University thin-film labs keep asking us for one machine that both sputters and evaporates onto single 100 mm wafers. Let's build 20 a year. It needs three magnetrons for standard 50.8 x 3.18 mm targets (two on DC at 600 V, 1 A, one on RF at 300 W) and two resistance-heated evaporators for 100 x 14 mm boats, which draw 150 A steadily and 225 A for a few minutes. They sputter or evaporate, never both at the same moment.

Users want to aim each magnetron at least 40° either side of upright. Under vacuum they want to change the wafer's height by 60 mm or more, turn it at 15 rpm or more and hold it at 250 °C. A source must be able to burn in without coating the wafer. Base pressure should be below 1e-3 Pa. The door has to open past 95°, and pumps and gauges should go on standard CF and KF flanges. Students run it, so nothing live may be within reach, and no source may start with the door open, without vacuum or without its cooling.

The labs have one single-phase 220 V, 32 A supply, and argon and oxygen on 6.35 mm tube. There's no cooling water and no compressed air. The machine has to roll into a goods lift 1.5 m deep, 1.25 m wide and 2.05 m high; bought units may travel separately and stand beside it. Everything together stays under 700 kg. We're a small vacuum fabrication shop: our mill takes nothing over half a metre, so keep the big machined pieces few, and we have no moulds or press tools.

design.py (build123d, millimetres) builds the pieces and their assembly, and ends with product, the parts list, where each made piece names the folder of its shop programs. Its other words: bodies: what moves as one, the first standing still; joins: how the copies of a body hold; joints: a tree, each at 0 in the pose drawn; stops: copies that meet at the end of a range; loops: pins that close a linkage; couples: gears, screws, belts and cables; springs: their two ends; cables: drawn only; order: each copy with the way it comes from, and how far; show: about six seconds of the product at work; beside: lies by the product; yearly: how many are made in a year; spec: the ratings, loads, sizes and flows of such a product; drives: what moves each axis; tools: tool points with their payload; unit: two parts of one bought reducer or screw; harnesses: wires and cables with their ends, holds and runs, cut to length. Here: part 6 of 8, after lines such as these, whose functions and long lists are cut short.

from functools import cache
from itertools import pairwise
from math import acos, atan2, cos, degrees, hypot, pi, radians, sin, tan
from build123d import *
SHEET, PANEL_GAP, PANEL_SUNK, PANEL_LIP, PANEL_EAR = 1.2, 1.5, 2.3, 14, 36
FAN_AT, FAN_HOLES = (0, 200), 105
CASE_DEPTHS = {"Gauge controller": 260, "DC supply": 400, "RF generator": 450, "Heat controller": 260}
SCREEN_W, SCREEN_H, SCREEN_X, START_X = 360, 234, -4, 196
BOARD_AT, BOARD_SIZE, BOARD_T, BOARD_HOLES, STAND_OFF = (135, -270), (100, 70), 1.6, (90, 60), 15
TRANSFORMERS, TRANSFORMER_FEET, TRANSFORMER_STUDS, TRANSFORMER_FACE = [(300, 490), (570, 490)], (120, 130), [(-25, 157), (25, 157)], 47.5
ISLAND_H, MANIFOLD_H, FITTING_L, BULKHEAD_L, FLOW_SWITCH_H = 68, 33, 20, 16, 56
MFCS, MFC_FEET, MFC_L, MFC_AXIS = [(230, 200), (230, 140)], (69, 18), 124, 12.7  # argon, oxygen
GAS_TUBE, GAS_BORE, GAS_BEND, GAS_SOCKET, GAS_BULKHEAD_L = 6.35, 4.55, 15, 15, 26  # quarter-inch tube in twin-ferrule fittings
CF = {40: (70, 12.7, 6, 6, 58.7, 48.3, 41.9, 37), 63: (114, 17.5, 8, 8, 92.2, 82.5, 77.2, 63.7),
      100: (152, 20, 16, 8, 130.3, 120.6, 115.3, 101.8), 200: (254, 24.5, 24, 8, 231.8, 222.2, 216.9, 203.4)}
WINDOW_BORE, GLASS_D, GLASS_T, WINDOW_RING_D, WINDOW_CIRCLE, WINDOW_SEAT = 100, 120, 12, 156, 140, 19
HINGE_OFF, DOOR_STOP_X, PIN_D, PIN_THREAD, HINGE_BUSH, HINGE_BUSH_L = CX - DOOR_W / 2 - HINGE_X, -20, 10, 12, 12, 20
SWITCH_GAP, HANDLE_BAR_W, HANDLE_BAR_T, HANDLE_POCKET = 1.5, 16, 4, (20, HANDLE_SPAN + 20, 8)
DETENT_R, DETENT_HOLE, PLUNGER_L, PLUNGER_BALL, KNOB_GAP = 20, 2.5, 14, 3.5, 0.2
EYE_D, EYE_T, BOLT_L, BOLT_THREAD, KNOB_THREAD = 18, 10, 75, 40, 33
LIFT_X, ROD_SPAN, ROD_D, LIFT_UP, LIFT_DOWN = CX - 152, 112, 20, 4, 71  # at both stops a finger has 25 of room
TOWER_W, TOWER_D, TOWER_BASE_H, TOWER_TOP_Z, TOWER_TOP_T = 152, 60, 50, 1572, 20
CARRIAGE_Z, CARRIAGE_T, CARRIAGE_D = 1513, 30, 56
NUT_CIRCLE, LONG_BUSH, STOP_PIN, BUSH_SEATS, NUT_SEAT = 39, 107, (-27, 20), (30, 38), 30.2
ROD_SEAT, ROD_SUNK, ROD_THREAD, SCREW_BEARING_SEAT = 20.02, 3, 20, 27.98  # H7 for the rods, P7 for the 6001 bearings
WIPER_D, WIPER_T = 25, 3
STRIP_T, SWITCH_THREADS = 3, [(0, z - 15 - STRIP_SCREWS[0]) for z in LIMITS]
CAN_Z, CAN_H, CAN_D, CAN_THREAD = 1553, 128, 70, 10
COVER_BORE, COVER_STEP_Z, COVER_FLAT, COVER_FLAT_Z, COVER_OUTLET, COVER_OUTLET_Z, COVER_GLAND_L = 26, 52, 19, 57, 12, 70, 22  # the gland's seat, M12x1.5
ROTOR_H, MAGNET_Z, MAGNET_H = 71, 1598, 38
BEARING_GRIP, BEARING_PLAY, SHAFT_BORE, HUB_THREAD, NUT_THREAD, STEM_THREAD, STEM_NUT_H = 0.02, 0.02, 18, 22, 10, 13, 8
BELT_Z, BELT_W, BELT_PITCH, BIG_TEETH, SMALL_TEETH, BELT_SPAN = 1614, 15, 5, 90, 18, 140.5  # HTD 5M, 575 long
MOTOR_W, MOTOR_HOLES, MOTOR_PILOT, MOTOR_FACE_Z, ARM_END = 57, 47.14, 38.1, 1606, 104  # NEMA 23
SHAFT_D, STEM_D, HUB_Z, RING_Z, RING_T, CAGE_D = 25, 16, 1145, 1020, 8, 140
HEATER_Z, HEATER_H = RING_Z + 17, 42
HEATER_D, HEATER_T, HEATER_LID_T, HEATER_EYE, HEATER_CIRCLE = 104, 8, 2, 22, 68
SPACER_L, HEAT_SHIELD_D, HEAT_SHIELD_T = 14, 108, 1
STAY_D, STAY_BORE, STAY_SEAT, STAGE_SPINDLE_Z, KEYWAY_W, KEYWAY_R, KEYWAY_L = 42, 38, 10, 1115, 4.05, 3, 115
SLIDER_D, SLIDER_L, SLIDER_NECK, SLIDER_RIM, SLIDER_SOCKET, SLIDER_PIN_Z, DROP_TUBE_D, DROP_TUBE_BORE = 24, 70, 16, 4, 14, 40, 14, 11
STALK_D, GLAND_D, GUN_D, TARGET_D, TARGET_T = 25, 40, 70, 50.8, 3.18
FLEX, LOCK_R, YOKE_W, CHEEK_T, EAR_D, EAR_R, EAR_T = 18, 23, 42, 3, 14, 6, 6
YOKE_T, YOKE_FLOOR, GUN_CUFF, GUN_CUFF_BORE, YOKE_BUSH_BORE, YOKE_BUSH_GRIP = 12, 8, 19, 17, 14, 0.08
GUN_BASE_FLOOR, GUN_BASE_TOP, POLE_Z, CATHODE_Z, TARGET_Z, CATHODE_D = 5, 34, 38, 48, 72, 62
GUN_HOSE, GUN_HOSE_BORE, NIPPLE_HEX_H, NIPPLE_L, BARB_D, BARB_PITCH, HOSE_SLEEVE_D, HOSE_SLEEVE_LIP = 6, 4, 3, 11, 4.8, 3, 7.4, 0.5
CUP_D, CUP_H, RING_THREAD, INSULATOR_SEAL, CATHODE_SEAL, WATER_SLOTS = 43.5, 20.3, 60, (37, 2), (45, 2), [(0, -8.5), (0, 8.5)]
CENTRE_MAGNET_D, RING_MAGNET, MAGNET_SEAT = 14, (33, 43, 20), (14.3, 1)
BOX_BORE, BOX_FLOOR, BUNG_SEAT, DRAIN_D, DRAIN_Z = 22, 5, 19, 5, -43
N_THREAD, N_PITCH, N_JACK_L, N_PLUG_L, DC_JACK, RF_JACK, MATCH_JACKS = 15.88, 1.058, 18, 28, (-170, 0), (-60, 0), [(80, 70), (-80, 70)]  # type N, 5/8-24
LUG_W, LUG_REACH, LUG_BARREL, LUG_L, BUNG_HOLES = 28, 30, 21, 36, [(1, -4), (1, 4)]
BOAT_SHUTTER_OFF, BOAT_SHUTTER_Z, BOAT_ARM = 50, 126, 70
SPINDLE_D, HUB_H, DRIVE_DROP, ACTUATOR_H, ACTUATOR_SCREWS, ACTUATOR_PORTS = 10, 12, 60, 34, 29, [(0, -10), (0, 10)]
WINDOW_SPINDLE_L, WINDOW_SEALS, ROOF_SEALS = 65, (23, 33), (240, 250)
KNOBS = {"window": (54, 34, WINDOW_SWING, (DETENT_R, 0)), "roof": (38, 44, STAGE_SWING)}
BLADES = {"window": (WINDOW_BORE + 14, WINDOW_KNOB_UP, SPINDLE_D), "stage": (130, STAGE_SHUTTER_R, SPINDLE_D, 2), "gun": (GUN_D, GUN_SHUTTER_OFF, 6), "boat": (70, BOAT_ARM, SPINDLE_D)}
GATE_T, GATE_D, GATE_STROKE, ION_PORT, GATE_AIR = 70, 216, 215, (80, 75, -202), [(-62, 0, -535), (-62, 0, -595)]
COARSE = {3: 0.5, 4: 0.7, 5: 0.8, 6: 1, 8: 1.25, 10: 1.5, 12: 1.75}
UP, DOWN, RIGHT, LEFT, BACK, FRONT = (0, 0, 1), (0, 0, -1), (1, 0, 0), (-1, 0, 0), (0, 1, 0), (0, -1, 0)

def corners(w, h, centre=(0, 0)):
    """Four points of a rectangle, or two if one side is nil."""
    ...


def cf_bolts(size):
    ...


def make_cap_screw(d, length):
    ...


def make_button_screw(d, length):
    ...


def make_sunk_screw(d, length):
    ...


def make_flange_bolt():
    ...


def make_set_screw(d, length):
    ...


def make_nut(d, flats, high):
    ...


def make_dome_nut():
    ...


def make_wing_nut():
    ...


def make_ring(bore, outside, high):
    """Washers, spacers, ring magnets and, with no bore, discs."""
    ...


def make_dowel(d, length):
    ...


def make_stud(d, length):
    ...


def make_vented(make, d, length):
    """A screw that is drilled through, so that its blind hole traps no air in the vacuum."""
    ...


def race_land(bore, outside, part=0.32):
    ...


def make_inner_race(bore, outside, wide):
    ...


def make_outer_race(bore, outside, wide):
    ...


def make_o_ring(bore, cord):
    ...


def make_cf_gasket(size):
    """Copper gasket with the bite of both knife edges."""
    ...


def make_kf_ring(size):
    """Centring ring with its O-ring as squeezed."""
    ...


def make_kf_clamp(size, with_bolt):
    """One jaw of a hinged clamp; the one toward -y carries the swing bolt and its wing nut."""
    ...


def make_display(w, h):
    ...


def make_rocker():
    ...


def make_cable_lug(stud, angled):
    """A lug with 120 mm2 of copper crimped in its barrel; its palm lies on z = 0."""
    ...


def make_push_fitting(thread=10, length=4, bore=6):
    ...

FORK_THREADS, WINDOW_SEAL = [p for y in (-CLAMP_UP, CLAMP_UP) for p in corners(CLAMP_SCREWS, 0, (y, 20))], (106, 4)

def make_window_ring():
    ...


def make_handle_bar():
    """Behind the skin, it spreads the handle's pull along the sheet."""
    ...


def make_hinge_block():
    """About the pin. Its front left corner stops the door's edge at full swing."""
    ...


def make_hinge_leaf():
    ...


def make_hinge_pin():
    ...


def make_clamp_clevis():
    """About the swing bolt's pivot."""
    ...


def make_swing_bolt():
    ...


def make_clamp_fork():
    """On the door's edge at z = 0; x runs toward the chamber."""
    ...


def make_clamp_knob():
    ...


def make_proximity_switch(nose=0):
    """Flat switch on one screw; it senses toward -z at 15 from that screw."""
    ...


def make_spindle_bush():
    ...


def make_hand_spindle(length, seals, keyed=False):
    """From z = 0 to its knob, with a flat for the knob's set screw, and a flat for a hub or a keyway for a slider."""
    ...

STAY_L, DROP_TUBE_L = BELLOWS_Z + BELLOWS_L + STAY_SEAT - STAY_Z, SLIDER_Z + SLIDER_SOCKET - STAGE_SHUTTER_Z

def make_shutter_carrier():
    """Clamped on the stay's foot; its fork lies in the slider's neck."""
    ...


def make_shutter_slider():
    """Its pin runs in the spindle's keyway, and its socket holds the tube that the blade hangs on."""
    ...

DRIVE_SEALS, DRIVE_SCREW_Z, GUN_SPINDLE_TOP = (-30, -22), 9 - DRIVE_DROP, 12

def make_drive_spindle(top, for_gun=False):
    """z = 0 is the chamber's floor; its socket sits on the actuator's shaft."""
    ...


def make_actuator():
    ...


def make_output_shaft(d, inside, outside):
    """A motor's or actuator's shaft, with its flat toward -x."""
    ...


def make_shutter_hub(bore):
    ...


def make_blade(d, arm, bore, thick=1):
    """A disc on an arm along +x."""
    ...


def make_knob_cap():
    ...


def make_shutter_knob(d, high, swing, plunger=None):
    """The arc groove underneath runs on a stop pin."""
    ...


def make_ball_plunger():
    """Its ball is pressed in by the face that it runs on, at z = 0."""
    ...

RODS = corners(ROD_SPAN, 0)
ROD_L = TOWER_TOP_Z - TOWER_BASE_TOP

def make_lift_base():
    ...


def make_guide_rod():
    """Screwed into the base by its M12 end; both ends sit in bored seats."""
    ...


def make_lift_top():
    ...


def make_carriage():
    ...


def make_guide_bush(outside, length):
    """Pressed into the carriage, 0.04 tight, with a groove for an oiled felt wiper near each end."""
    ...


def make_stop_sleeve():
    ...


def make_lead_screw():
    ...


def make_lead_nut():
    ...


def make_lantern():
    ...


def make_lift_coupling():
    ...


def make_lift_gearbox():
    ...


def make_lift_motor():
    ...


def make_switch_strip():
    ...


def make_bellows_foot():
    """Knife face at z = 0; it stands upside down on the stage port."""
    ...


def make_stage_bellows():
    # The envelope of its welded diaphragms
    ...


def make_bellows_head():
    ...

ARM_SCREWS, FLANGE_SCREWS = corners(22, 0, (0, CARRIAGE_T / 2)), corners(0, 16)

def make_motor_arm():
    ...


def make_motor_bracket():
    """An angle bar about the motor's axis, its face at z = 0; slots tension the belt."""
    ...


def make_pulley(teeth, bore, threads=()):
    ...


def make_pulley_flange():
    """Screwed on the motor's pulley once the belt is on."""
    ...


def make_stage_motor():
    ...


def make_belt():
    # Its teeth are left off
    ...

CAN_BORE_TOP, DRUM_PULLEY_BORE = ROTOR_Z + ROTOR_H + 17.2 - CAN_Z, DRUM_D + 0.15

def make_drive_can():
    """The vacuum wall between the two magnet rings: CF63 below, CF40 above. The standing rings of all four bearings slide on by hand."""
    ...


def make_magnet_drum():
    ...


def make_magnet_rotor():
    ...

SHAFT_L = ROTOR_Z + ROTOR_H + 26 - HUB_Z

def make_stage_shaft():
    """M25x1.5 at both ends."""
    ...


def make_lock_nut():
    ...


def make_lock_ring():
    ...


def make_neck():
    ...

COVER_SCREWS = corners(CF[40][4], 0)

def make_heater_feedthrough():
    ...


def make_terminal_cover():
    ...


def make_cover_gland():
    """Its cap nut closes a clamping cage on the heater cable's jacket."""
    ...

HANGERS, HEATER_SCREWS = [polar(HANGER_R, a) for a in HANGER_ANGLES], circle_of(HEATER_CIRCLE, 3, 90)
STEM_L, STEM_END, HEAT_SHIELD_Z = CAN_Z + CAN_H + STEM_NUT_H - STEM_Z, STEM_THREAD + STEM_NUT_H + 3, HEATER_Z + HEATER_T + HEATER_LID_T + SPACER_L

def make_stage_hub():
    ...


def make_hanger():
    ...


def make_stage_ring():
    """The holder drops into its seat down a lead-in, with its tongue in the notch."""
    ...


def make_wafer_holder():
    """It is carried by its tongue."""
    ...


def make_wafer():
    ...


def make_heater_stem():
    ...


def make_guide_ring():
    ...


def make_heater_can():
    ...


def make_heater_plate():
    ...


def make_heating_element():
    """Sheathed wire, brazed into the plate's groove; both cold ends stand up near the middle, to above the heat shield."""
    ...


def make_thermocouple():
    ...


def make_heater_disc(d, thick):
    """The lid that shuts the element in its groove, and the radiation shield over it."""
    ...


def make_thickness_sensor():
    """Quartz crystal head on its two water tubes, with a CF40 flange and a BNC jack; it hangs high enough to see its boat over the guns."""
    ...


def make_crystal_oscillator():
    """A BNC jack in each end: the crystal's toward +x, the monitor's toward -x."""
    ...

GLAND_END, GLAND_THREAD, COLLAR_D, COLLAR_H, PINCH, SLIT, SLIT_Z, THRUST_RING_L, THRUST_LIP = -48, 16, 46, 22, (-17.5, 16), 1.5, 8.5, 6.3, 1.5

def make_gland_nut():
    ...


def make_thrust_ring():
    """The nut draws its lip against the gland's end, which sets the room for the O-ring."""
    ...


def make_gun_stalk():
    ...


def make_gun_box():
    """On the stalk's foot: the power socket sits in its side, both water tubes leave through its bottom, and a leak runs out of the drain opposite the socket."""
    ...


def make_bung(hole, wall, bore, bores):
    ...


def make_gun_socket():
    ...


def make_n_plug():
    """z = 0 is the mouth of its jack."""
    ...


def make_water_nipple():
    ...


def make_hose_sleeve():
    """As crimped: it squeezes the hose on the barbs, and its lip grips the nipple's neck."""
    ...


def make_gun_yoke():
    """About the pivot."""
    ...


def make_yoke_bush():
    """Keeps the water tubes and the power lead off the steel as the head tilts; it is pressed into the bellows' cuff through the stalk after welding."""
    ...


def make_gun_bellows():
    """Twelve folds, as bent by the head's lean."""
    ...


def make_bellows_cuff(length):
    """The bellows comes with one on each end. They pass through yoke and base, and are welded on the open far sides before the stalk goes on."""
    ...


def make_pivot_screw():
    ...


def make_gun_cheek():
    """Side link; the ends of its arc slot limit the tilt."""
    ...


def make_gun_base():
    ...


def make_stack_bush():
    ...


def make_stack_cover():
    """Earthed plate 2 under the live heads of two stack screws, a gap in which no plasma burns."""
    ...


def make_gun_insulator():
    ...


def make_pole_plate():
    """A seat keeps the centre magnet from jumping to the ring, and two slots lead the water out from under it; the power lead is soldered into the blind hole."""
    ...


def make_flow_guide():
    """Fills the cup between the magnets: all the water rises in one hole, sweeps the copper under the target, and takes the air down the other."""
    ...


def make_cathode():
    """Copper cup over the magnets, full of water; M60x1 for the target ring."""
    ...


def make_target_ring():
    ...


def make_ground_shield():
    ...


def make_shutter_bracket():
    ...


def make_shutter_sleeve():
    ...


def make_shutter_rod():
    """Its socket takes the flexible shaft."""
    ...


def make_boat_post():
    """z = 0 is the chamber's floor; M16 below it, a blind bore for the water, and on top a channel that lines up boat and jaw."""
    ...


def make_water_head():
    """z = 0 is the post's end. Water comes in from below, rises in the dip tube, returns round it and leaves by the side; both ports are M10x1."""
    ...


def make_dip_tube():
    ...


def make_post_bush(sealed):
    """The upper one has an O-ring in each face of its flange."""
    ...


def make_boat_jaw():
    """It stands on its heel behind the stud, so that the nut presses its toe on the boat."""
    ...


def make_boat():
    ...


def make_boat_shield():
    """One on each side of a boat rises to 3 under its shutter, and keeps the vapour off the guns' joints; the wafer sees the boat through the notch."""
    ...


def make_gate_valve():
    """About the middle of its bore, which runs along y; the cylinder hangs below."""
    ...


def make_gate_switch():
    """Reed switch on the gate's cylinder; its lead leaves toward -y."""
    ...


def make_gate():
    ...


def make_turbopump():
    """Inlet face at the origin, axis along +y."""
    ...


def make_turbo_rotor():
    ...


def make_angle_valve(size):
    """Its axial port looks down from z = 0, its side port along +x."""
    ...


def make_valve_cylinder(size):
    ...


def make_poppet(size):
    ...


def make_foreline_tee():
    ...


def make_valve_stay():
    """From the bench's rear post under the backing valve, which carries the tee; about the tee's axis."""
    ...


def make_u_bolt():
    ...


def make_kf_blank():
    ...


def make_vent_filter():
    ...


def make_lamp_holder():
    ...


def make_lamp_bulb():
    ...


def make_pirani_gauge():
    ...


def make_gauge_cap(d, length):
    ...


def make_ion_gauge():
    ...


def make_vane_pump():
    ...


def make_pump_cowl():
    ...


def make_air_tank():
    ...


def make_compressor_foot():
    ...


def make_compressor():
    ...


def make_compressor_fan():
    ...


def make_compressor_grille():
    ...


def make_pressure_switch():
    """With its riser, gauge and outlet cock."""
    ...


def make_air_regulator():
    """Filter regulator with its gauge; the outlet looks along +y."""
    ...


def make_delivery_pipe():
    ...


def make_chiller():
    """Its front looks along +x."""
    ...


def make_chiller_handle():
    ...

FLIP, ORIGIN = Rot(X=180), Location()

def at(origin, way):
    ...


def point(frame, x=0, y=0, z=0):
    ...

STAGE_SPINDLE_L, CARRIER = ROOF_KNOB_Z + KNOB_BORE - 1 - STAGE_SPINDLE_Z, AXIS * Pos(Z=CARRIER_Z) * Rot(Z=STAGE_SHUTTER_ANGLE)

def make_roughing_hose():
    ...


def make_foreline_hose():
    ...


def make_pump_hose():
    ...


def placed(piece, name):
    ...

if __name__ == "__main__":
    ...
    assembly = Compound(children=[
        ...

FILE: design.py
        *placed(make_handle_bar(), "Handle bar"),  # Handle bar
        *placed(make_button_screw(5, 12), "Handle screw"),  # Handle screw
        *placed(make_o_ring(*WINDOW_SEAL), "Window seal"),  # Window seal
        *placed(make_ring(0, GLASS_D, GLASS_T), "Window"),  # Window
        *placed(make_ring(108, GLASS_D, 1), "Window cushion"),  # Window cushion
        *placed(make_window_ring(), "Window ring"),  # Window ring
        *placed(make_sunk_screw(5, 16), "Window screw"),  # Window screw
        *placed(make_hand_spindle(WINDOW_SPINDLE_L, WINDOW_SEALS), "Window spindle"),  # Window spindle
        *placed(make_o_ring(7, 2), "Window spindle seal"),  # Window spindle seal
        *placed(make_shutter_hub(SPINDLE_D), "Window hub"),  # Window hub
        *placed(make_blade(*BLADES["window"]), "Window blade"),  # Window blade
        *placed(make_shutter_knob(*KNOBS["window"]), "Window knob"),  # Window knob
        *placed(make_knob_cap(), "Knob cap"),  # Knob cap
        *placed(make_ball_plunger(), "Ball plunger"),  # Ball plunger
        *placed(make_dowel(4, 12), "Knob stop pin"),  # Knob stop pin
        *placed(make_hinge_block(), "Hinge block"),  # Hinge block
        *placed(make_ring(PIN_D + 0.06, HINGE_BUSH + 0.04, HINGE_BUSH_L), "Hinge bush"),  # Hinge bush
        *placed(make_cap_screw(6, 16), "Hinge block screw"),  # Hinge block screw
        *placed(make_hinge_leaf(), "Hinge leaf"),  # Hinge leaf
        *placed(make_cap_screw(6, 20), "Hinge leaf screw"),  # Hinge leaf screw
        *placed(make_ring(10.2, 22, 2), "Hinge washer"),  # Hinge washer
        *placed(make_hinge_pin(), "Hinge pin"),  # Hinge pin
        *placed(make_dome_nut(), "Hinge nut"),  # Hinge nut
        *placed(make_clamp_clevis(), "Clamp clevis"),  # Clamp clevis
        *placed(make_swing_bolt(), "Swing bolt"),  # Swing bolt
        *placed(make_dowel(6, 24), "Clamp pivot"),  # Clamp pivot
        *placed(make_dowel(4, 24), "Clamp stop pin"),  # Clamp stop pin
        *placed(make_clamp_fork(), "Clamp fork"),  # Clamp fork
        *placed(make_clamp_knob(), "Clamp knob"),  # Clamp knob
        *placed(make_proximity_switch(), "Door switch"),  # Door switch
        *placed(make_ring(3.2, 9, SWITCH_GAP), "Switch spacer"),  # Switch spacer
        *placed(make_lift_base(), "Lift base"),  # Lift base
        *placed(make_cap_screw(8, 40), "Lift base screw"),  # Lift base screw
        *placed(make_guide_rod(), "Guide rod"),  # Guide rod
        *placed(make_stop_sleeve(), "Stop sleeve"),  # Stop sleeve
        *placed(make_lift_top(), "Lift top"),  # Lift top
        *placed(make_cap_screw(8, 20), "Rod screw"),  # Rod screw
        *placed(make_ring(race_land(12, 28) + 0.1, 28, 8), "Screw bearing outer"),  # Screw bearing outer
        *placed(make_ring(12, race_land(12, 28), 8), "Screw bearing inner"),  # Screw bearing inner
        *placed(make_lead_screw(), "Lead screw"),  # Lead screw
        *placed(make_lead_nut(), "Lead nut"),  # Lead nut
        *placed(make_nut(12, 18, 6), "Screw lock nut"),  # Screw lock nut
        *placed(make_carriage(), "Carriage"),  # Carriage
        *placed(make_guide_bush(BUSH_SEATS[0], CARRIAGE_T), "Short bush"),  # Short bush
        *placed(make_guide_bush(BUSH_SEATS[1], LONG_BUSH), "Long bush"),  # Long bush
        *placed(make_ring(ROD_D, WIPER_D, WIPER_T), "Rod wiper"),  # Rod wiper
        *placed(make_dowel(6, 35), "Lift stop pin"),  # Lift stop pin
        *placed(make_lantern(), "Lantern"),  # Lantern
        *placed(make_lift_coupling(), "Lift coupling"),  # Lift coupling
        *placed(make_lift_gearbox(), "Lift gearbox"),  # Lift gearbox
        *placed(make_lift_motor(), "Lift motor"),  # Lift motor
        *placed(make_output_shaft(10, 20, 38), "Lift motor shaft"),  # Lift motor shaft
        *placed(make_cap_screw(4, 20), "Gearbox screw"),  # Gearbox screw
        *placed(make_switch_strip(), "Switch strip"),  # Switch strip
        *placed(make_proximity_switch(STRIP_T + 1), "Limit switch"),  # Limit switch
        *placed(make_button_screw(3, 12), "Limit switch screw"),  # Limit switch screw
        *placed(make_cf_gasket(63), "Stage gasket"),  # Stage gasket
        *placed(make_bellows_foot(), "Bellows foot"),  # Bellows foot
        *placed(make_stage_bellows(), "Stage bellows"),  # Stage bellows
        *placed(make_bellows_head(), "Bellows head"),  # Bellows head
        *placed(make_motor_arm(), "Motor arm"),  # Motor arm
        *placed(make_motor_bracket(), "Motor bracket"),  # Motor bracket
        *placed(make_stage_motor(), "Stage motor"),  # Stage motor
        *placed(make_output_shaft(8, 20, 24), "Stage motor shaft"),  # Stage motor shaft
        *placed(make_pulley(SMALL_TEETH, 8, FLANGE_SCREWS), "Motor pulley"),  # Motor pulley
        *placed(make_belt(), "Belt"),  # Belt
        *placed(make_pulley_flange(), "Pulley flange"),  # Pulley flange
        *placed(make_button_screw(3, 6), "Pulley flange screw"),  # Pulley flange screw
        *placed(make_drive_can(), "Drive can"),  # Drive can
        *placed(make_inner_race(CAN_D, 90, 10), "Drum bearing inner"),  # Drum bearing inner
        *placed(make_outer_race(CAN_D, 90, 10), "Drum bearing outer"),  # Drum bearing outer
        *placed(make_lock_ring(), "Lock ring"),  # Lock ring
        *placed(make_magnet_drum(), "Magnet drum"),  # Magnet drum
        *placed(make_ring(71, 85.9, MAGNET_H), "Drum magnet"),  # Drum magnet
        *placed(make_pulley(BIG_TEETH, DRUM_PULLEY_BORE), "Drum pulley"),  # Drum pulley
        *placed(make_ring(48.1, 60, MAGNET_H), "Rotor magnet"),  # Rotor magnet
        *placed(make_magnet_rotor(), "Magnet rotor"),  # Magnet rotor
        *placed(make_outer_race(SHAFT_D, 62, 17), "Shaft bearing outer"),  # Shaft bearing outer
        *placed(make_inner_race(SHAFT_D, 62, 17), "Shaft bearing inner"),  # Shaft bearing inner
        *placed(make_stage_shaft(), "Stage shaft"),  # Stage shaft
        *placed(make_lock_nut(), "Shaft nut"),  # Shaft nut
        *placed(make_cf_gasket(40), "Neck gasket"),  # Neck gasket
        *placed(make_neck(), "Neck"),  # Neck
        *placed(make_cap_screw(6, 20), "Neck screw"),  # Neck screw
        *placed(make_heater_feedthrough(), "Heater feedthrough"),  # Heater feedthrough
        *placed(make_terminal_cover(), "Terminal cover"),  # Terminal cover
        *placed(make_cover_gland(), "Cover gland"),  # Cover gland
        *placed(make_stage_hub(), "Stage hub"),  # Stage hub
        *placed(make_hanger(), "Hanger"),  # Hanger
        *placed(make_vented(make_cap_screw, 4, 12), "Hanger screw"),  # Hanger screw
        *placed(make_stage_ring(), "Stage ring"),  # Stage ring
        *placed(make_wafer_holder(), "Wafer holder"),  # Wafer holder
        *placed(make_wafer(), "Wafer"),  # Wafer
        *placed(make_heater_stem(), "Heater stem"),  # Heater stem
        *placed(make_nut(STEM_D, 24, STEM_NUT_H), "Stem nut"),  # Stem nut
        *placed(make_guide_ring(), "Stem guide ring"),  # Stem guide ring
        *placed(make_heater_can(), "Heater can"),  # Heater can
        *placed(make_heater_plate(), "Heater plate"),  # Heater plate
        *placed(make_heating_element(), "Heating element"),  # Heating element
        *placed(make_thermocouple(), "Thermocouple"),  # Thermocouple
        *placed(make_heater_disc(HEATER_D, HEATER_LID_T), "Heater lid"),  # Heater lid
        *placed(make_ring(4.3, 9, SPACER_L), "Heater spacer"),  # Heater spacer
        *placed(make_heater_disc(HEAT_SHIELD_D, HEAT_SHIELD_T), "Heat shield"),  # Heat shield
        *placed(make_cap_screw(4, 40), "Heater screw"),  # Heater screw
        *placed(make_hand_spindle(STAGE_SPINDLE_L, ROOF_SEALS, keyed=True), "Stage spindle"),  # Stage spindle
        *placed(make_o_ring(7, 2), "Stage spindle seal"),  # Stage spindle seal
        *placed(make_shutter_hub(SPINDLE_D), "Stage shutter hub"),  # Stage shutter hub
        *placed(make_ring(STAY_BORE, STAY_D, STAY_L), "Shutter stay"),  # Shutter stay
        *placed(make_shutter_carrier(), "Shutter carrier"),  # Shutter carrier
        *placed(make_shutter_slider(), "Shutter slider"),  # Shutter slider
        *placed(make_dowel(4, 8), "Slider pin"),  # Slider pin
        *placed(make_ring(DROP_TUBE_BORE, DROP_TUBE_D, DROP_TUBE_L), "Drop tube"),  # Drop tube
        *placed(make_blade(*BLADES["stage"]), "Stage blade"),  # Stage blade
        *placed(make_shutter_knob(*KNOBS["roof"]), "Roof knob"),  # Roof knob
        *placed(make_cf_gasket(40), "Sensor gasket"),  # Sensor gasket
        *placed(make_thickness_sensor(), "Thickness sensor"),  # Thickness sensor
        *placed(make_crystal_oscillator(), "Crystal oscillator"),  # Crystal oscillator
        *placed(make_cap_screw(6, 25), "Sensor screw"),  # Sensor screw
        *placed(make_gun_stalk(), "Gun stalk"),  # Gun stalk
        *placed(make_gun_yoke(), "Gun yoke"),  # Gun yoke
        *placed(make_yoke_bush(), "Yoke bush"),  # Yoke bush
        *placed(make_gun_bellows(), "Gun bellows"),  # Gun bellows
        *placed(make_bellows_cuff(YOKE_FLOOR), "Bellows cuff"),  # Bellows cuff
        *placed(make_bellows_cuff(GUN_BASE_FLOOR), "Head cuff"),  # Head cuff
        *placed(make_gun_base(), "Gun base"),  # Gun base
        *placed(make_gun_cheek(), "Gun cheek"),  # Gun cheek
        *placed(make_pivot_screw(), "Pivot screw"),  # Pivot screw
        *placed(make_vented(make_cap_screw, 5, 8), "Tilt screw"),  # Tilt screw
        *placed(make_o_ring(37, 2), "Insulator seal"),  # Insulator seal
        *placed(make_gun_insulator(), "Gun insulator"),  # Gun insulator
        *placed(make_pole_plate(), "Pole plate"),  # Pole plate
        *placed(make_water_nipple(), "Water nipple"),  # Water nipple
        *placed(make_hose_sleeve(), "Hose sleeve"),  # Hose sleeve
        *placed(make_ring(*RING_MAGNET), "Ring magnet"),  # Ring magnet
        *placed(make_ring(0, CENTRE_MAGNET_D, 20), "Centre magnet"),  # Centre magnet
        *placed(make_flow_guide(), "Flow guide"),  # Flow guide
        *placed(make_o_ring(45, 2), "Cathode seal"),  # Cathode seal
        *placed(make_cathode(), "Cathode"),  # Cathode
        *placed(make_stack_bush(), "Stack bush"),  # Stack bush
        *placed(make_vented(make_cap_screw, 3, 30), "Stack screw"),  # Stack screw
        *placed(make_stack_cover(), "Stack cover"),  # Stack cover
        *placed(make_ring(0, TARGET_D, TARGET_T), "Target"),  # Target
        *placed(make_target_ring(), "Target ring"),  # Target ring
        *placed(make_ground_shield(), "Ground shield"),  # Ground shield
        *placed(make_shutter_bracket(), "Shutter bracket"),  # Shutter bracket
        *placed(make_vented(make_cap_screw, 3, 10), "Shutter bracket screw"),  # Shutter bracket screw
        *placed(make_shutter_sleeve(), "Shutter sleeve"),  # Shutter sleeve
        *placed(make_shutter_rod(), "Shutter rod"),  # Shutter rod
        *placed(make_shutter_hub(6), "Gun shutter hub"),  # Gun shutter hub
        *placed(make_blade(*BLADES["gun"]), "Gun blade"),  # Gun blade
        *placed(make_o_ring(25, 3), "Stalk seal"),  # Stalk seal
        *placed(make_thrust_ring(), "Thrust ring"),  # Thrust ring
        *placed(make_gland_nut(), "Gland nut"),  # Gland nut
        *placed(make_gun_box(), "Gun box"),  # Gun box
        *placed(make_bung(BUNG_SEAT, BOX_FLOOR, GUN_HOSE, BUNG_HOLES), "Box bung"),  # Box bung
        *placed(make_gun_socket(), "Gun socket"),  # Gun socket
        *placed(make_n_plug(), "N plug"),  # N plug
        *placed(make_drive_spindle(GUN_SPINDLE_TOP, True), "Gun spindle"),  # Gun spindle
        *placed(make_set_screw(3, 3), "Rope set screw"),  # Rope set screw
        *placed(make_actuator(), "Actuator"),  # Actuator
        *placed(make_output_shaft(6, 20, 15), "Actuator shaft"),  # Actuator shaft
        *placed(make_cap_screw(3, 40), "Actuator screw"),  # Actuator screw
        *placed(make_o_ring(7, 2), "Spindle seal"),  # Spindle seal
        *placed(make_spindle_bush(), "Spindle bush"),  # Spindle bush
        *placed(make_drive_spindle(BOAT_SHUTTER_Z), "Boat spindle"),  # Boat spindle
        *placed(make_shutter_hub(SPINDLE_D), "Boat shutter hub"),  # Boat shutter hub
        *placed(make_blade(*BLADES["boat"]), "Boat blade"),  # Boat blade
        *placed(make_boat_post(), "Boat post"),  # Boat post
        *placed(make_post_bush(True), "Upper post bush"),  # Upper post bush
        *placed(make_post_bush(False), "Lower post bush"),  # Lower post bush
        *placed(make_o_ring(29, 2.5), "Bush seal"),  # Bush seal
        *placed(make_o_ring(19, 2.5), "Post seal"),  # Post seal
        *placed(make_ring(17, 30, 3), "Post washer"),  # Post washer
        *placed(make_nut(16, 24, 8), "Post nut"),  # Post nut
        *placed(make_cable_lug(16, True), "Post lug"),  # Post lug
        *placed(make_cable_lug(10, False), "Transformer lug"),  # Transformer lug
        *placed(make_nut(10, 16, 8.4), "Terminal nut"),  # Terminal nut
        *placed(make_water_head(), "Water head"),  # Water head
        *placed(make_dip_tube(), "Dip tube"),  # Dip tube
        *placed(make_o_ring(9, 2), "Head seal"),  # Head seal
        *placed(make_push_fitting(), "Head fitting"),  # Head fitting
        *placed(make_vented(make_stud, 5, 25), "Jaw stud"),  # Jaw stud
        *placed(make_boat(), "Boat"),  # Boat
        *placed(make_boat_jaw(), "Boat jaw"),  # Boat jaw
        *placed(make_wing_nut(), "Wing nut"),  # Wing nut
        *placed(make_boat_shield(), "Boat shield"),  # Boat shield
        *placed(make_vented(make_button_screw, 4, 8), "Boat shield screw"),  # Boat shield screw
        *placed(make_cf_gasket(200), "Pump gasket"),  # Pump gasket
        *placed(make_gate_valve(), "Gate valve"),  # Gate valve
        *placed(make_gate(), "Gate"),  # Gate
        *placed(make_gate_switch(), "Gate switch"),  # Gate switch
        *placed(make_flange_bolt(), "Gate bolt"),  # Gate bolt
        *placed(make_turbopump(), "Turbopump"),  # Turbopump
        *placed(make_turbo_rotor(), "Turbo rotor"),  # Turbo rotor
        *placed(make_ion_gauge(), "Ion gauge"),  # Ion gauge
        *placed(make_gauge_cap(40, 42), "Ion gauge cap"),  # Ion gauge cap
        *placed(make_kf_ring(40), "KF40 ring"),  # KF40 ring
        *placed(make_kf_clamp(40, True), "KF40 clamp"),  # KF40 clamp
        *placed(make_kf_clamp(40, False), "KF40 jaw"),  # KF40 jaw
        *placed(make_kf_ring(16), "KF16 ring"),  # KF16 ring
        *placed(make_kf_clamp(16, True), "KF16 clamp"),  # KF16 clamp
        *placed(make_kf_clamp(16, False), "KF16 jaw"),  # KF16 jaw
        *placed(make_lamp_holder(), "Lamp holder"),  # Lamp holder
        *placed(make_lamp_bulb(), "Lamp bulb"),  # Lamp bulb
        *placed(make_kf_blank(), "Port blank"),  # Port blank
        *placed(make_pirani_gauge(), "Pirani gauge"),  # Pirani gauge
        *placed(make_gauge_cap(36, 32), "Pirani cap"),  # Pirani cap
        *placed(make_angle_valve(40), "Line valve"),  # Line valve
        *placed(make_valve_cylinder(40), "Line valve cylinder"),  # Line valve cylinder
        *placed(make_poppet(40), "Line poppet"),  # Line poppet
        *placed(make_angle_valve(16), "Vent valve"),  # Vent valve
        *placed(make_valve_cylinder(16), "Vent valve cylinder"),  # Vent valve cylinder
        *placed(make_poppet(16), "Vent poppet"),  # Vent poppet
        *placed(make_vent_filter(), "Vent filter"),  # Vent filter
        *placed(make_foreline_tee(), "Foreline tee"),  # Foreline tee
        *placed(make_valve_stay(), "Valve stay"),  # Valve stay
        *placed(make_u_bolt(), "U-bolt"),  # U-bolt
        *placed(make_nut(6, 10, 5.2), "Stay nut"),  # Stay nut
        *placed(make_roughing_hose(), "Roughing hose"),  # Roughing hose
        *placed(make_foreline_hose(), "Foreline hose"),  # Foreline hose
        *placed(make_pump_hose(), "Pump hose"),  # Pump hose
        *placed(make_vane_pump(), "Vane pump"),  # Vane pump
        *placed(make_pump_cowl(), "Pump cowl"),  # Pump cowl
        *placed(make_air_tank(), "Air tank"),  # Air tank
        *placed(make_compressor_foot(), "Compressor foot"),  # Compressor foot
        *placed(make_ring(0, 30, 38), "Compressor mount"),  # Compressor mount
        *placed(make_compressor(), "Compressor"),  # Compressor
        *placed(make_compressor_fan(), "Compressor fan"),  # Compressor fan
        *placed(make_compressor_grille(), "Compressor grille"),  # Compressor grille
        *placed(make_pressure_switch(), "Pressure switch"),  # Pressure switch
        *placed(make_delivery_pipe(), "Delivery pipe"),  # Delivery pipe
        *placed(make_air_regulator(), "Air regulator"),  # Air regulator
        *placed(make_chiller(), "Chiller"),  # Chiller
        *placed(make_chiller_handle(), "Chiller handle"),  # Chiller handle
        *placed(make_display(76, 34), "Chiller readout"),  # Chiller readout
        *placed(make_rocker(), "Chiller switch"),  # Chiller switch
        *placed(make_set_screw(4, 5), "Set screw M4x5"),  # Set screw M4x5
        *placed(make_button_screw(4, 8), "Button screw M4x8"),  # Button screw M4x8
        *placed(make_button_screw(4, 10), "Button screw M4x10"),  # Button screw M4x10
        *placed(make_button_screw(6, 10), "Button screw M6x10"),  # Button screw M6x10
        *placed(make_cap_screw(3, 16), "Cap screw M3x16"),  # Cap screw M3x16
        *placed(make_cap_screw(4, 16), "Cap screw M4x16"),  # Cap screw M4x16
        *placed(make_cap_screw(5, 16), "Cap screw M5x16"),  # Cap screw M5x16
        *placed(make_cap_screw(8, 30), "Cap screw M8x30"),  # Cap screw M8x30
        *placed(make_vented(make_button_screw, 3, 6), "Vented screw M3x6"),  # Vented screw M3x6
    ])

# ---------------------------------------------------------------- product
STEEL, DC01, AL5052, AL6061, COPPER = "mild steel S235", "steel DC01", "aluminium 5052-H32", "aluminium 6061-T6", "copper OFHC"
SS304, SS304L, SS310, SS316L = "stainless steel 304", "stainless steel 304L", "stainless steel 310", "stainless steel 316L"
VIOLET, GREY, BEIGE = "#47426b paint", "#cdcdcb paint", "#b9b1a3 paint"
CASTOR = "heavy-duty braked swivel castor, cast nylon wheel 52 x 32, 350 kg"
GUN_BELLOWS = "edge-welded bellows 26 x 18 x 36 with weld cuffs 19 x 1, 316L"
TOUCH, GAUGES, HEAT = "touch panel computer 24 V 30 W", "vacuum gauge controller 230 V 40 W", "PID temperature controller 230 V with over-temperature cut-out"
DC, RF = "DC sputter supply 230 V, output 600 V 1 A", "RF generator 230 V, output 13.56 MHz 300 W"
PROXIMITY, LEAD = "flat inductive proximity switch 24 V, reach 4 mm on all metals", "lead screw Tr20x4 with flanged bronze nut"
GEARMOTOR, STEPPER = "stepper motor NEMA 23, 24 V 0.6 N m, with planetary gearbox 10:1", "stepper motor NEMA 23, 24 V 0.6 N m"
MAGNETS, ACTUATOR = "coaxial magnet coupling, eight poles, 6 N m", "pneumatic vane actuator size 20, 90 degrees between its stops, 0.7 N m at 5 bar"
DRY_BEARING = "stainless ball bearing 6305, 25 x 62 x 17, dry-lubricated for vacuum"
GATE_VALVE, TURBOPUMP = "gate valve CF200 with air cylinder and two reed switches", "turbomolecular pump CF200 1200 l/s with motor 750 W"
VALVE_40, VALVE_16 = "angle valve KF40 with air cylinder, normally shut", "angle valve KF16 with air cylinder, normally shut"
ION, PIRANI, LAMP = "hot-cathode ionisation gauge CF40", "Pirani gauge KF16", "halogen bake-out lamp 24 V 100 W on KF40"
VANE, AIR, COOLING = "two-stage rotary vane pump 16 m3/h 230 V 550 W", "oil-free air compressor 8 l 230 V 550 W", "water chiller 230 V 1100 W, cooling 3.1 kW, with 100 W pump, 16 l/min at no head and 25 m at no flow"


def made(material, finish="stainless steel", **more):
    return {"material": material, "finish": finish, **more}


def unit(name, finish, grams, **more):
    return {"bought": name, "finish": finish, "grams": grams, **more}


def fastener(name):
    return {"bought": name, "finish": "stainless steel", "material": SS304}


def o_ring(size):
    return {"bought": f"ORING {size}", "finish": "black rubber", "material": "rubber FKM"}


def shank(d, pitch, start, end):
    return [{"male": True, "d": d, "pitch": pitch, "from": [0, 0, start], "to": [0, 0, end]}]


def vented(kind, d, length, grams):
    return unit(f"vented {kind} M{d}x{length}", "stainless steel", grams, material=SS304, threads=shank(d, COARSE[d], 0, -length))


def tapped(d, points, start, end, pitch=None, frame=ORIGIN):
    return [{"male": False, "d": d, "pitch": pitch or COARSE[d], "from": point(frame, x, y, start), "to": point(frame, x, y, end)} for x, y in points]


def studs(*thread, **more):
    return [{**hole, "male": True} for hole in tapped(*thread, **more)]

def rear_jack(case, place):
    return studs(N_THREAD, [place], -CASE_DEPTHS[case] - 6, -CASE_DEPTHS[case] - N_JACK_L, N_PITCH)


GATE_THREADS = [*(t for way in (FRONT, BACK) for t in tapped(8, cf_bolts(200), 0, -18, frame=at(Vector(way) * GATE_T / 2, way))),
                *tapped(6, cf_bolts(40), 0, -CF[40][1], frame=at(ION_PORT, BACK))]

PIECES = {
    # Frame and panels
    "Base rail": made(STEEL, VIOLET),
    "Side rail": made(STEEL, VIOLET),
    "Top rail": made(STEEL, VIOLET),
    "Base tie": made(STEEL, VIOLET),
    "Rack post": made(STEEL, VIOLET),
    "Bench post": made(STEEL, VIOLET),
    "Bench rail": made(STEEL, VIOLET),
    "Front tie": made(STEEL, VIOLET),
    "Rear tie": made(STEEL, VIOLET),
    "Back rail": made(STEEL, VIOLET),
    "Panel tab": made(STEEL, VIOLET),
    "Deck lug": made(STEEL, VIOLET),
    "Castor pad": made(STEEL, VIOLET),
    "Bench floor": made(STEEL, VIOLET),
    "Rack rail": made(STEEL, VIOLET),
    "Runner": made(STEEL, VIOLET),
    "Lacing bar": made(STEEL, VIOLET),
    "Castor fork": unit(CASTOR, "zinc steel", 520),
    "Castor wheel": unit(CASTOR, "black plastic", 110),
    "Deck": made(SS304),
    "Deck screw": fastener("ISO4762 M8x14"),
    "Bench front panel": made(DC01, GREY),
    "Bench side panel": made(DC01, GREY),
    "Bench rear panel": made(DC01, GREY),
    "Platform": made(DC01, GREY),
    "Rack lid": made(DC01, GREY),
    "Rack side panel": made(DC01, GREY),
    "Vent panel": made(DC01, GREY),
    "Mains panel": made(DC01, GREY),
    "Rack back panel": made(DC01, GREY),
    "Fan panel": made(DC01, GREY),
    "Strip panel": made(DC01, GREY),
    "Panel screw": fastener("ISO7380 M5x8"),
    "Bulkhead union": unit("bulkhead union M14x1 for 10 mm hose", "stainless steel", 35, threads=shank(14, 1, 0, -16)),
    "Air bulkhead": unit("bulkhead union M14x1 for 8 mm hose", "stainless steel", 35, threads=shank(14, 1, 0, -16)),
    "Gas bulkhead": unit("twin-ferrule bulkhead union 6.35, M14x1", "stainless steel", 55, material=SS316L, threads=shank(14, 1, 0, -11) + shank(11, 1.27, -13, -GAS_BULKHEAD_L)),
    "Bulkhead nut": fastener("ISO4035 M14x1"),
    "Ferrule nut": unit("tube nut 6.35 with twin ferrules", "stainless steel", 9, material=SS316L, threads=tapped(11, [(0, 0)], -10, 0, 1.27)),
    "Outlet": unit("surface socket outlet 250 V 16 A", "white plastic", 130, threads=tapped(4, corners(60, 0), 0, 10)),
    "Mains plug": unit("moulded three-pin mains plug 250 V 16 A", "black plastic", 30),
    "Hose grommet": unit("grommet 25", "black rubber", 2, material="rubber"),
    "Pierced grommet": unit("three-hole grommet 25", "black rubber", 4, material="rubber"),
    "Cable grommet": unit("grommet 50", "black rubber", 12, material="rubber"),
    "Mains gland": unit("cable gland M20", "white plastic", 12, threads=shank(20, 1.5, 0, -10)),
    "Mains gland nut": unit("gland lock nut M20", "white plastic", 3, threads=tapped(20, [(0, 0)], 0, 6, 1.5)),
    "Main breaker": unit("two-pole panel circuit breaker 250 V 32 A", "white plastic", 230, threads=tapped(4, corners(0, 64), -SHEET, -10)),
    "Rack fan": unit("fan 120 mm 24 V 5 W", "black plastic", 180, threads=tapped(4, corners(FAN_HOLES, FAN_HOLES), 0, -25)),
    # Rack
    "Top strip": made(AL5052, "black paint"),
    "Screen plate": made(AL5052, GREY),
    "Blank 1U": made(AL5052, GREY),
    "Blank 2U": made(AL5052, GREY),
    "Blank 5U": made(AL5052, GREY),
    "Touch computer": unit(TOUCH, "black plastic", 2600, threads=tapped(4, corners(SCREEN_W - 12, SCREEN_H - 60), 0, 7)),
    "Touch screen": unit(TOUCH, "#2260bd plastic", 280),
    "Power button": unit("latching push button 16 mm 24 V", "#c9a0a4 plastic", 20, threads=shank(16, 1, 0, -14)),
    "Button nut": fastener("ISO4035 M16x1"),
    "Gauge controller": unit(GAUGES, BEIGE, 3500),
    "Gauge readout": unit(GAUGES, "#24523c plastic", 10),
    "Gauge switch": unit(GAUGES, "black plastic", 8),
    "DC supply": unit(DC, "#262626 paint", 8000, threads=rear_jack("DC supply", DC_JACK)),
    "DC readout": unit(DC, "#0a95c4 plastic", 20),
    "RF generator": unit(RF, "black paint", 13000, threads=rear_jack("RF generator", RF_JACK)),
    "RF readout": unit(RF, "#161c58 plastic", 25),
    "RF switch": unit(RF, "#1c2f86 plastic", 8),
    "RF key": unit(RF, "white plastic", 1),
    "RF handle": unit(RF, "chrome", 60),
    "Heat controller": unit(HEAT, BEIGE, 3500),
    "Heat readout": unit(HEAT, "dark grey plastic", 15),
    "Heat switch": unit(HEAT, "#8c2226 plastic", 8),
    # Electrical plate and bench units
    "Gear plate": made("galvanised steel DX51D", "zinc steel"),
    "Gear plate screw": fastener("ISO7380 M5x8"),
    "DIN rail": unit("top-hat rail 35 x 7.5 x 400", "zinc steel", 130),
    "Wire duct": unit("slotted wiring duct 40 x 60 x 400", "grey plastic", 90),
    "Side duct": unit("slotted wiring duct 36 x 60 x 612", "grey plastic", 130),
    "Rail screw": fastener("ISO7380 M4x6"),
    "Branch breaker": unit("two-pole circuit breaker 250 V 16 A with residual-current trip 30 mA and rail clip", "white plastic", 210, material="PA6"),
    "Small breaker": unit("two-pole circuit breaker 250 V 6 A with rail clip", "white plastic", 210, material="PA6"),
    "Contactor": unit("four-pole contactor 25 A, coil 24 V, with rail clip", "dark grey plastic", 380, material="PA6"),
    "Boat selector": unit("changeover contactor 25 A, coil 24 V, with rail clip", "dark grey plastic", 380, material="PA6"),
    "Control supply": unit("power supply 230 V to 24 V 240 W with rail clip", "aluminium", 900, material="PA6"),
    "Lamp supply": unit("slim power supply 230 V to 24 V 240 W, current-limiting, with rail clip", "aluminium", 600, material="PA6"),
    "PLC": unit("PLC 24 V 12 W, 24 in, 24 out with electronic fuses, analogue and serial ports, with rail clip", "grey plastic", 550, material="PA6"),
    "Lamp relay": unit("relay module 24 V, two fused channels of 6 A, with rail clip", "grey plastic", 120, material="PA6"),
    "Stepper driver": unit("stepper driver 24 V 3 A with rail clip", "black plastic", 280, material="PA6"),
    "Thickness monitor": unit("two-channel quartz thickness monitor 24 V 3 W with rail clip", "aluminium", 200, material="PA6"),
    "Thyristor controller": unit("thyristor power controller 230 V 25 A with rail clip", "black plastic", 1200, material="PA6"),
    "Heater relay": unit("solid-state relay 230 V 10 A with rail clip", "black plastic", 260, material="PA6"),
    "Turbo controller": unit("turbopump drive 230 V 750 W with rail clip", "grey paint", 2800, material="PA6"),
    "Stop relay": unit("safety relay 24 V, two input loops, contacts 6 A, with rail clip", "yellow plastic", 170, material="PA6"),
    "Terminal row": unit("terminal blocks, 30 of 4 mm2 and 9 of 10 mm2, every third earthed to the rail, with rail clips", "grey plastic", 380, material="PA6"),
    "End stop": unit("end stop with rail clip", "grey plastic", 9, material="PA6"),
    "Stand-off": unit("hexagon pillar M3 x 15, male and female", "nickel", 3, threads=shank(3, 0.5, 0, -6) + tapped(3, [(0, 0)], STAND_OFF, STAND_OFF - 8)),
    "Interlock board": made("FR4", "green plastic"),
    "Board screw": fastener("ISO7380 M3x6"),
    "Earth stud": unit("weld stud M6x16", "stainless steel", 4, material=SS304, threads=shank(6, 1, 1, 16)),
    "Earth nut": fastener("ISO4032 M6"),
    "Tie mount": unit("self-adhesive cable tie mount 19 x 19", "white plastic", 0.8, material="PA6"),
    "Boat transformer": unit("transformer 230 V to 6 V 300 A", "dark grey paint", 16000, threads=studs(10, TRANSFORMER_STUDS, 0, 18, frame=at((0, -TRANSFORMER_FACE, 0), FRONT))),
    "Matching box": unit("automatic matching network 13.56 MHz 300 W", "aluminium", 5500, threads=studs(N_THREAD, MATCH_JACKS, 136, 130 + N_JACK_L, N_PITCH)),
    "Valve island": unit("valve island, nine 5/2 solenoid valves 24 V 2 W", "aluminium", 1500),
    "Water manifold": made(AL6061, "aluminium"),
    "Gallery plug": unit("screw plug M14x1.5 with sealing ring", "stainless steel", 15, threads=shank(14, 1.5, 0, -10)),
    "Flow switch": unit("spring-return piston flow switch 1 l/min for downward flow, with reed contact 24 V", "brass", 140, threads=shank(10, 1, 0, -6) + tapped(10, [(0, 0)], FLOW_SWITCH_H, FLOW_SWITCH_H - 8, 1)),
    "Manifold fitting": unit("push-in fitting M10x1 for 8 mm hose", "nickel", 14, threads=shank(10, 1, 0, -4)),
    "Small fitting": unit("push-in fitting M10x1 for 4 mm hose", "nickel", 14, threads=shank(10, 1, 0, -4)),
    "Gun fitting": unit("push-in fitting M10x1 for 6 mm hose", "nickel", 14, threads=shank(10, 1, 0, -4)),
    "Main fitting": unit("push-in fitting M14x1.5 for 10 mm hose", "nickel", 24, threads=shank(14, 1.5, 0, -6)),
    "Flow controller": unit("mass flow controller with shut-off valve 24 V 5 W", "stainless steel", 900, threads=tapped(4, [(k * MFC_FEET[0] / 2, k * MFC_FEET[1] / 2) for k in (-1, 1)], 0, 8)),
    "Flow controller screw": fastener("ISO7380 M4x12"),
    "Gas line": made(SS316L),
    "Argon riser": made(SS316L),
    "Oxygen riser": made(SS316L),
    "Gas tee": unit("twin-ferrule union tee 6.35", "stainless steel", 75, material=SS316L),
    "Gas feed": made(SS316L),
    # Chamber
    "Chamber floor": made(SS304L),
    "Chamber wall": made(SS304L),
    "Chamber roof": made(SS304L),
    "Door flange": made(SS304L),
    "Hinge pad": made(SS304L),
    "Pump tube": made(SS304L),
    "Pump screen": made(SS304L),
    "Pump flange": made(SS304L),
    "Slant tube": made(SS304L),
    "Slant flange": made(SS304L),
    "Side port": made(SS304L),
    "Gauge port": made(SS304L),
    "Service port": made(SS304L),
    "Vent pipe": made(SS304L),
    "Stage port": made(SS304L),
    "Sensor port": made(SS304L),
    "Spare port": made(SS304L),
    "Gas inlet": made(SS316L),
    "Roof gland": made(SS304L),
    "Gun gland": made(SS304L, threads=shank(GLAND_D, 1.5, GLAND_END, GLAND_END + GLAND_THREAD)),
    "Shutter gland": made(SS304L),
    "Water riser": made(SS304L),
    "Water downcomer": made(SS304L),
    "Front riser": made(SS304L),
    "Front downcomer": made(SS304L),
    "Low link": made(SS304L),
    "Rear link": made(SS304L),
    "Right link": made(SS304L),
    "Left link": made(SS304L),
    "Wall fitting": unit("push-in fitting M10x1 for 8 mm hose", "nickel", 14, threads=shank(10, 1, 0, -4)),
    "Chamber screw": fastener("ISO4762 M10x25"),
    "Slant gasket": unit("CF100 copper gasket", "copper", 57),
    "Slant blank": made(SS304L),
    "Slant screw": fastener("ISO4762 M8x35"),
    # Door
    "Door": made(AL6061, "aluminium"),
    "Door seal": unit("O-ring FKM 608 x 7", "#2fae8e rubber", 135, material="rubber FKM"),
    "Door skin": made(SS304),
    "Skin screw": fastener("ISO7380 M3x8"),
    "Door liner": made(SS304),
    "Liner screw": vented("button head screw", 4, 8, 1.1),
    "Door handle": made(SS304),
    "Handle bar": made(SS304),
    "Handle screw": fastener("ISO7380 M5x12"),
    "Window seal": o_ring("106x4"),
    "Window": unit("quartz window 120 x 12", "clear", 300, material="glass"),
    "Window cushion": unit("PTFE gasket 108 x 120 x 1", "white plastic", 5, material="PTFE"),
    "Window ring": made(SS304),
    "Window screw": fastener("ISO10642 M5x16"),
    "Window spindle": made(SS304),
    "Window spindle seal": o_ring("7x2"),
    "Window hub": made(SS304, folder="shutter_hub"),
    "Window blade": made(SS304, "#4b4e55 steel"),
    "Window knob": made(AL6061, "black anodised"),
    "Knob cap": made(SS304),
    "Ball plunger": unit("spring ball plunger M6 x 14, 11 to 18 N, with locking patch", "stainless steel", 2, material=SS304, threads=shank(6, 1, KNOB_GAP, KNOB_GAP + PLUNGER_L)),
    "Knob stop pin": unit("hardened stainless dowel pin 4 x 12, ISO 8734 C1", "stainless steel", 1.2, material="stainless steel 420"),
    "Hinge block": made(SS304),
    "Hinge bush": unit("PTFE-lined bronze bush 10 x 12 x 20", "bronze", 6),
    "Hinge block screw": fastener("ISO4762 M6x16"),
    "Hinge leaf": made(SS304),
    "Hinge leaf screw": fastener("ISO4762 M6x20"),
    "Hinge washer": unit("bronze thrust washer 10 x 22 x 2", "bronze", 5),
    "Hinge pin": made("stainless steel 420"),
    "Hinge nut": fastener("DIN1587 M10"),
    "Clamp clevis": made(SS304),
    "Swing bolt": made(SS304, threads=[{"male": True, "d": 10, "pitch": 1.5, "from": [0, BOLT_THREAD - BOLT_L, 0], "to": [0, -BOLT_L, 0]}]),
    "Clamp pivot": fastener("ISO2338 6x24"),
    "Clamp stop pin": unit("hardened stainless dowel pin 4 x 24, ISO 8734 C1", "stainless steel", 2.4, material="stainless steel 420"),
    "Clamp fork": made(SS304),
    "Clamp knob": made(AL6061, "aluminium", threads=tapped(10, [(0, 0)], 0, KNOB_THREAD)),
    "Door switch": unit(PROXIMITY, "black plastic", 15),
    "Switch spacer": unit("spacer washer 3.2 x 9 x 1.5", "stainless steel", 0.7, material=SS304),
    # Lift
    "Lift base": made(AL6061, "aluminium", threads=tapped(12, RODS, TOWER_BASE_H - ROD_SUNK - ROD_THREAD - 3, TOWER_BASE_H - ROD_SUNK)),
    "Lift base screw": fastener("ISO4762 M8x40"),
    "Guide rod": made("hardened shaft steel", "chrome", threads=shank(12, 1.75, -ROD_SUNK, -ROD_SUNK - ROD_THREAD)),
    "Stop sleeve": made(SS304),
    "Lift top": made(AL6061, "aluminium"),
    "Rod screw": fastener("ISO4762 M8x20"),
    "Screw bearing outer": {"bought": "BEARING 6001"},
    "Screw bearing inner": {"bought": "BEARING 6001"},
    "Lead screw": unit(LEAD, "steel", 560, threads=shank(12, 1, ROD_L + TOWER_TOP_T, ROD_L + TOWER_TOP_T + 10)),
    "Lead nut": unit(LEAD, "bronze", 200),
    "Screw lock nut": fastener("ISO4035 M12x1"),
    "Carriage": made(SS304L),
    "Short bush": made("bronze CuSn12", "nickel"),
    "Long bush": made("bronze CuSn12", "nickel"),
    "Rod wiper": unit("oiled felt ring 20 x 25 x 3", "grey felt", 0.3, material="felt"),
    "Lift stop pin": fastener("ISO2338 6x35"),
    "Lantern": made(AL6061, "aluminium"),
    "Lift coupling": made(SS304),
    "Lift gearbox": unit(GEARMOTOR, "aluminium", 750),
    "Lift motor": unit(GEARMOTOR, "aluminium", 520),
    "Lift motor shaft": unit(GEARMOTOR, "steel", 40),
    "Gearbox screw": fastener("ISO4762 M4x20"),
    "Switch strip": made(SS304),
    "Limit switch": unit("inductive proximity switch 24 V with side head", "black plastic", 15),
    "Limit switch screw": fastener("ISO7380 M3x12"),
    # Rotary drive and stage
    "Stage gasket": unit("CF63 copper gasket", "copper", 37),
    "Bellows foot": made(SS304L),
    "Stage bellows": made(SS316L, "#1e1e1e steel"),
    "Bellows head": made(SS304L),
    "Motor arm": made(SS304L),
    "Motor bracket": made(AL6061, "aluminium"),
    "Stage motor": unit(STEPPER, "aluminium", 600, threads=tapped(4, corners(MOTOR_HOLES, MOTOR_HOLES), 0, -8)),
    "Stage motor shaft": unit(STEPPER, "steel", 20),
    "Motor pulley": made(AL6061, "aluminium"),
    "Belt": unit("toothed belt HTD 575-5M-15", "black rubber", 35, material="rubber"),
    "Pulley flange": made(SS304),
    "Pulley flange screw": fastener("ISO7380 M3x6"),
    "Drive can": made(SS316L, threads=tapped(STEM_D, [(0, 0)], CAN_H - 13, CAN_H - 2, 1) + shank(CAN_D, 1, CAN_H - CAN_THREAD, CAN_H)),
    "Drum bearing inner": unit("ball bearing 6814 C3, 70 x 90 x 10", "steel", 55),
    "Drum bearing outer": unit("ball bearing 6814 C3, 70 x 90 x 10", "steel", 85),
    "Lock ring": made(SS304, threads=tapped(CAN_D, [(0, 0)], 0, 6, 1)),
    "Magnet drum": made("stainless steel 430"),
    "Drum magnet": unit(MAGNETS, "nickel", 520),
    "Drum pulley": made(AL6061, "aluminium"),
    "Rotor magnet": unit(MAGNETS, "nickel", 320),
    "Magnet rotor": made("stainless steel 430"),
    "Shaft bearing outer": unit(DRY_BEARING, "stainless steel", 165),
    "Shaft bearing inner": unit(DRY_BEARING, "stainless steel", 65),
    "Stage shaft": made(SS304, threads=shank(SHAFT_D, 1.5, 0, 22) + shank(SHAFT_D, 1.5, SHAFT_L - 9, SHAFT_L)),
    "Shaft nut": unit("slotted nut KMK5 with locking insert, stainless", "stainless steel", 35, threads=tapped(SHAFT_D, [(0, 0)], 0, 9, 1.5)),
    "Neck gasket": unit("CF40 copper gasket", "copper", 13),
    "Neck": made(SS304L),
    "Neck screw": fastener("ISO4762 M6x20"),
    "Heater feedthrough": unit("CF40 feedthrough, two 10 A pins and a type K pair", "stainless steel", 380, threads=tapped(3, COVER_SCREWS, 4, CF[40][1])),
    "Terminal cover": made(AL6061, "aluminium"),
    "Cover gland": unit("brass cable gland M12 with clamping cage, for cables of 3.5 to 7", "nickel", 16, threads=shank(COVER_OUTLET, 1.5, 0, -6)),
    "Stage hub": made(SS304, threads=tapped(SHAFT_D, [(0, 0)], 0, 22, 1.5)),
    "Hanger": made(SS304, threads=shank(4, 0.7, 0, -7)),
    "Hanger screw": vented("socket head screw", 4, 12, 1.9),
    "Stage ring": made(SS304, threads=tapped(4, HANGERS, 0, RING_T)),
    "Wafer holder": made(SS304),
    "Wafer": unit("silicon wafer 100 mm", "dark grey steel", 10, prop=True),
    "Heater stem": made(SS304, threads=shank(STEM_D, 1, 0, STEM_END) + shank(STEM_D, 1, STEM_L - STEM_END, STEM_L)),
    "Stem nut": fastener("ISO4035 M16x1"),
    "Stem guide ring": unit("split guide ring of carbon-filled PTFE strip 6 x 1.5", "black plastic", 1, material="PTFE"),
    "Heater can": made(SS304, threads=tapped(STEM_D, [(0, 0)], HEATER_H - 3, HEATER_H + 10, 1)),
    "Heater plate": made(SS310),
    "Heating element": unit("mineral-insulated heating element 2 mm, 230 V 500 W", "stainless steel", 16, material=SS316L),
    "Thermocouple": unit("screw-in thermocouple M4, type K", "stainless steel", 1.8, threads=shank(4, 0.7, 0, -6)),
    "Heater lid": made(SS310),
    "Heater spacer": unit("alumina spacer 4.3 x 9 x 14", "white ceramic", 3),
    "Heat shield": made(SS304),
    "Heater screw": fastener("ISO4762 M4x40"),
    "Stage spindle": made(SS304),
    "Stage spindle seal": o_ring("7x2"),
    "Stage shutter hub": made(SS304, folder="shutter_hub"),
    "Shutter stay": made(SS304L),
    "Shutter carrier": made(SS304),
    "Shutter slider": made("phosphor bronze", "bronze"),
    "Slider pin": unit("hardened stainless dowel pin 4 x 8, ISO 8734 C1", "stainless steel", 0.8, material="stainless steel 420"),
    "Drop tube": made(SS304),
    "Stage blade": made(SS304),
    "Roof knob": made(AL6061, "black anodised"),
    "Sensor gasket": unit("CF40 copper gasket", "copper", 13),
    "Thickness sensor": unit("water-cooled quartz crystal sensor on CF40", "stainless steel", 600),
    "Crystal oscillator": unit("in-line oscillator for 6 MHz crystals, fed through its coax, with adhesive pad", "white paint", 60),
    "Sensor screw": fastener("ISO4762 M6x25"),
    # Magnetron guns
    "Gun stalk": made(SS304L),
    "Gun yoke": made(SS304L),
    "Yoke bush": made("PEEK", "#b8a888 plastic"),
    "Gun bellows": unit(GUN_BELLOWS, "stainless steel", 9, flexible=True),
    "Bellows cuff": unit(GUN_BELLOWS, "stainless steel", 3.5, material=SS316L),
    "Head cuff": unit(GUN_BELLOWS, "stainless steel", 2.2, material=SS316L),
    "Gun base": made(SS304L),
    "Gun cheek": made(SS304L),
    "Pivot screw": unit("shoulder screw 6 x 3.2, M5", "stainless steel", 4, material=SS304, threads=shank(5, 0.8, -CHEEK_T, -CHEEK_T - 5)),
    "Tilt screw": vented("socket head screw", 5, 8, 2.4),
    "Insulator seal": o_ring("37x2"),
    "Gun insulator": made("PEEK", "#b8a888 plastic"),
    "Pole plate": made("stainless steel 430", "nickel"),
    "Water nipple": unit("barb fitting M5 for 6x4 hose, with sealing ring", "stainless steel", 2, threads=shank(5, 0.8, 0, -4)),
    "Hose sleeve": unit("crimp sleeve for 6 mm hose", "stainless steel", 1, material=SS304),
    "Ring magnet": unit("NdFeB ring magnet 43 x 33 x 20, epoxy coated", "nickel", 88),
    "Centre magnet": unit("NdFeB rod magnet 14 x 20, epoxy coated", "nickel", 23),
    "Flow guide": made("acetal (POM)", "white plastic"),
    "Cathode seal": o_ring("45x2"),
    "Cathode": made(COPPER, "copper", threads=shank(RING_THREAD, 1, TARGET_Z - 10, TARGET_Z)),
    "Stack bush": made("PEEK", "#b8a888 plastic"),
    "Stack screw": vented("socket head screw", 3, 30, 1.9),
    "Stack cover": made(SS304),
    "Target": unit("sputter target 50.8 x 3.18", "copper", 58),
    "Target ring": made(SS304, threads=tapped(RING_THREAD, [(0, 0)], -9, -1.5, 1)),
    "Ground shield": made(SS304),
    "Shutter bracket": made(SS304),
    "Shutter bracket screw": vented("socket head screw", 3, 10, 0.9),
    "Shutter sleeve": made(SS304),
    "Shutter rod": made("phosphor bronze", "bronze"),
    "Gun shutter hub": made(SS304),
    "Gun blade": made(SS304),
    "Stalk seal": o_ring("25x3"),
    "Thrust ring": made(SS304),
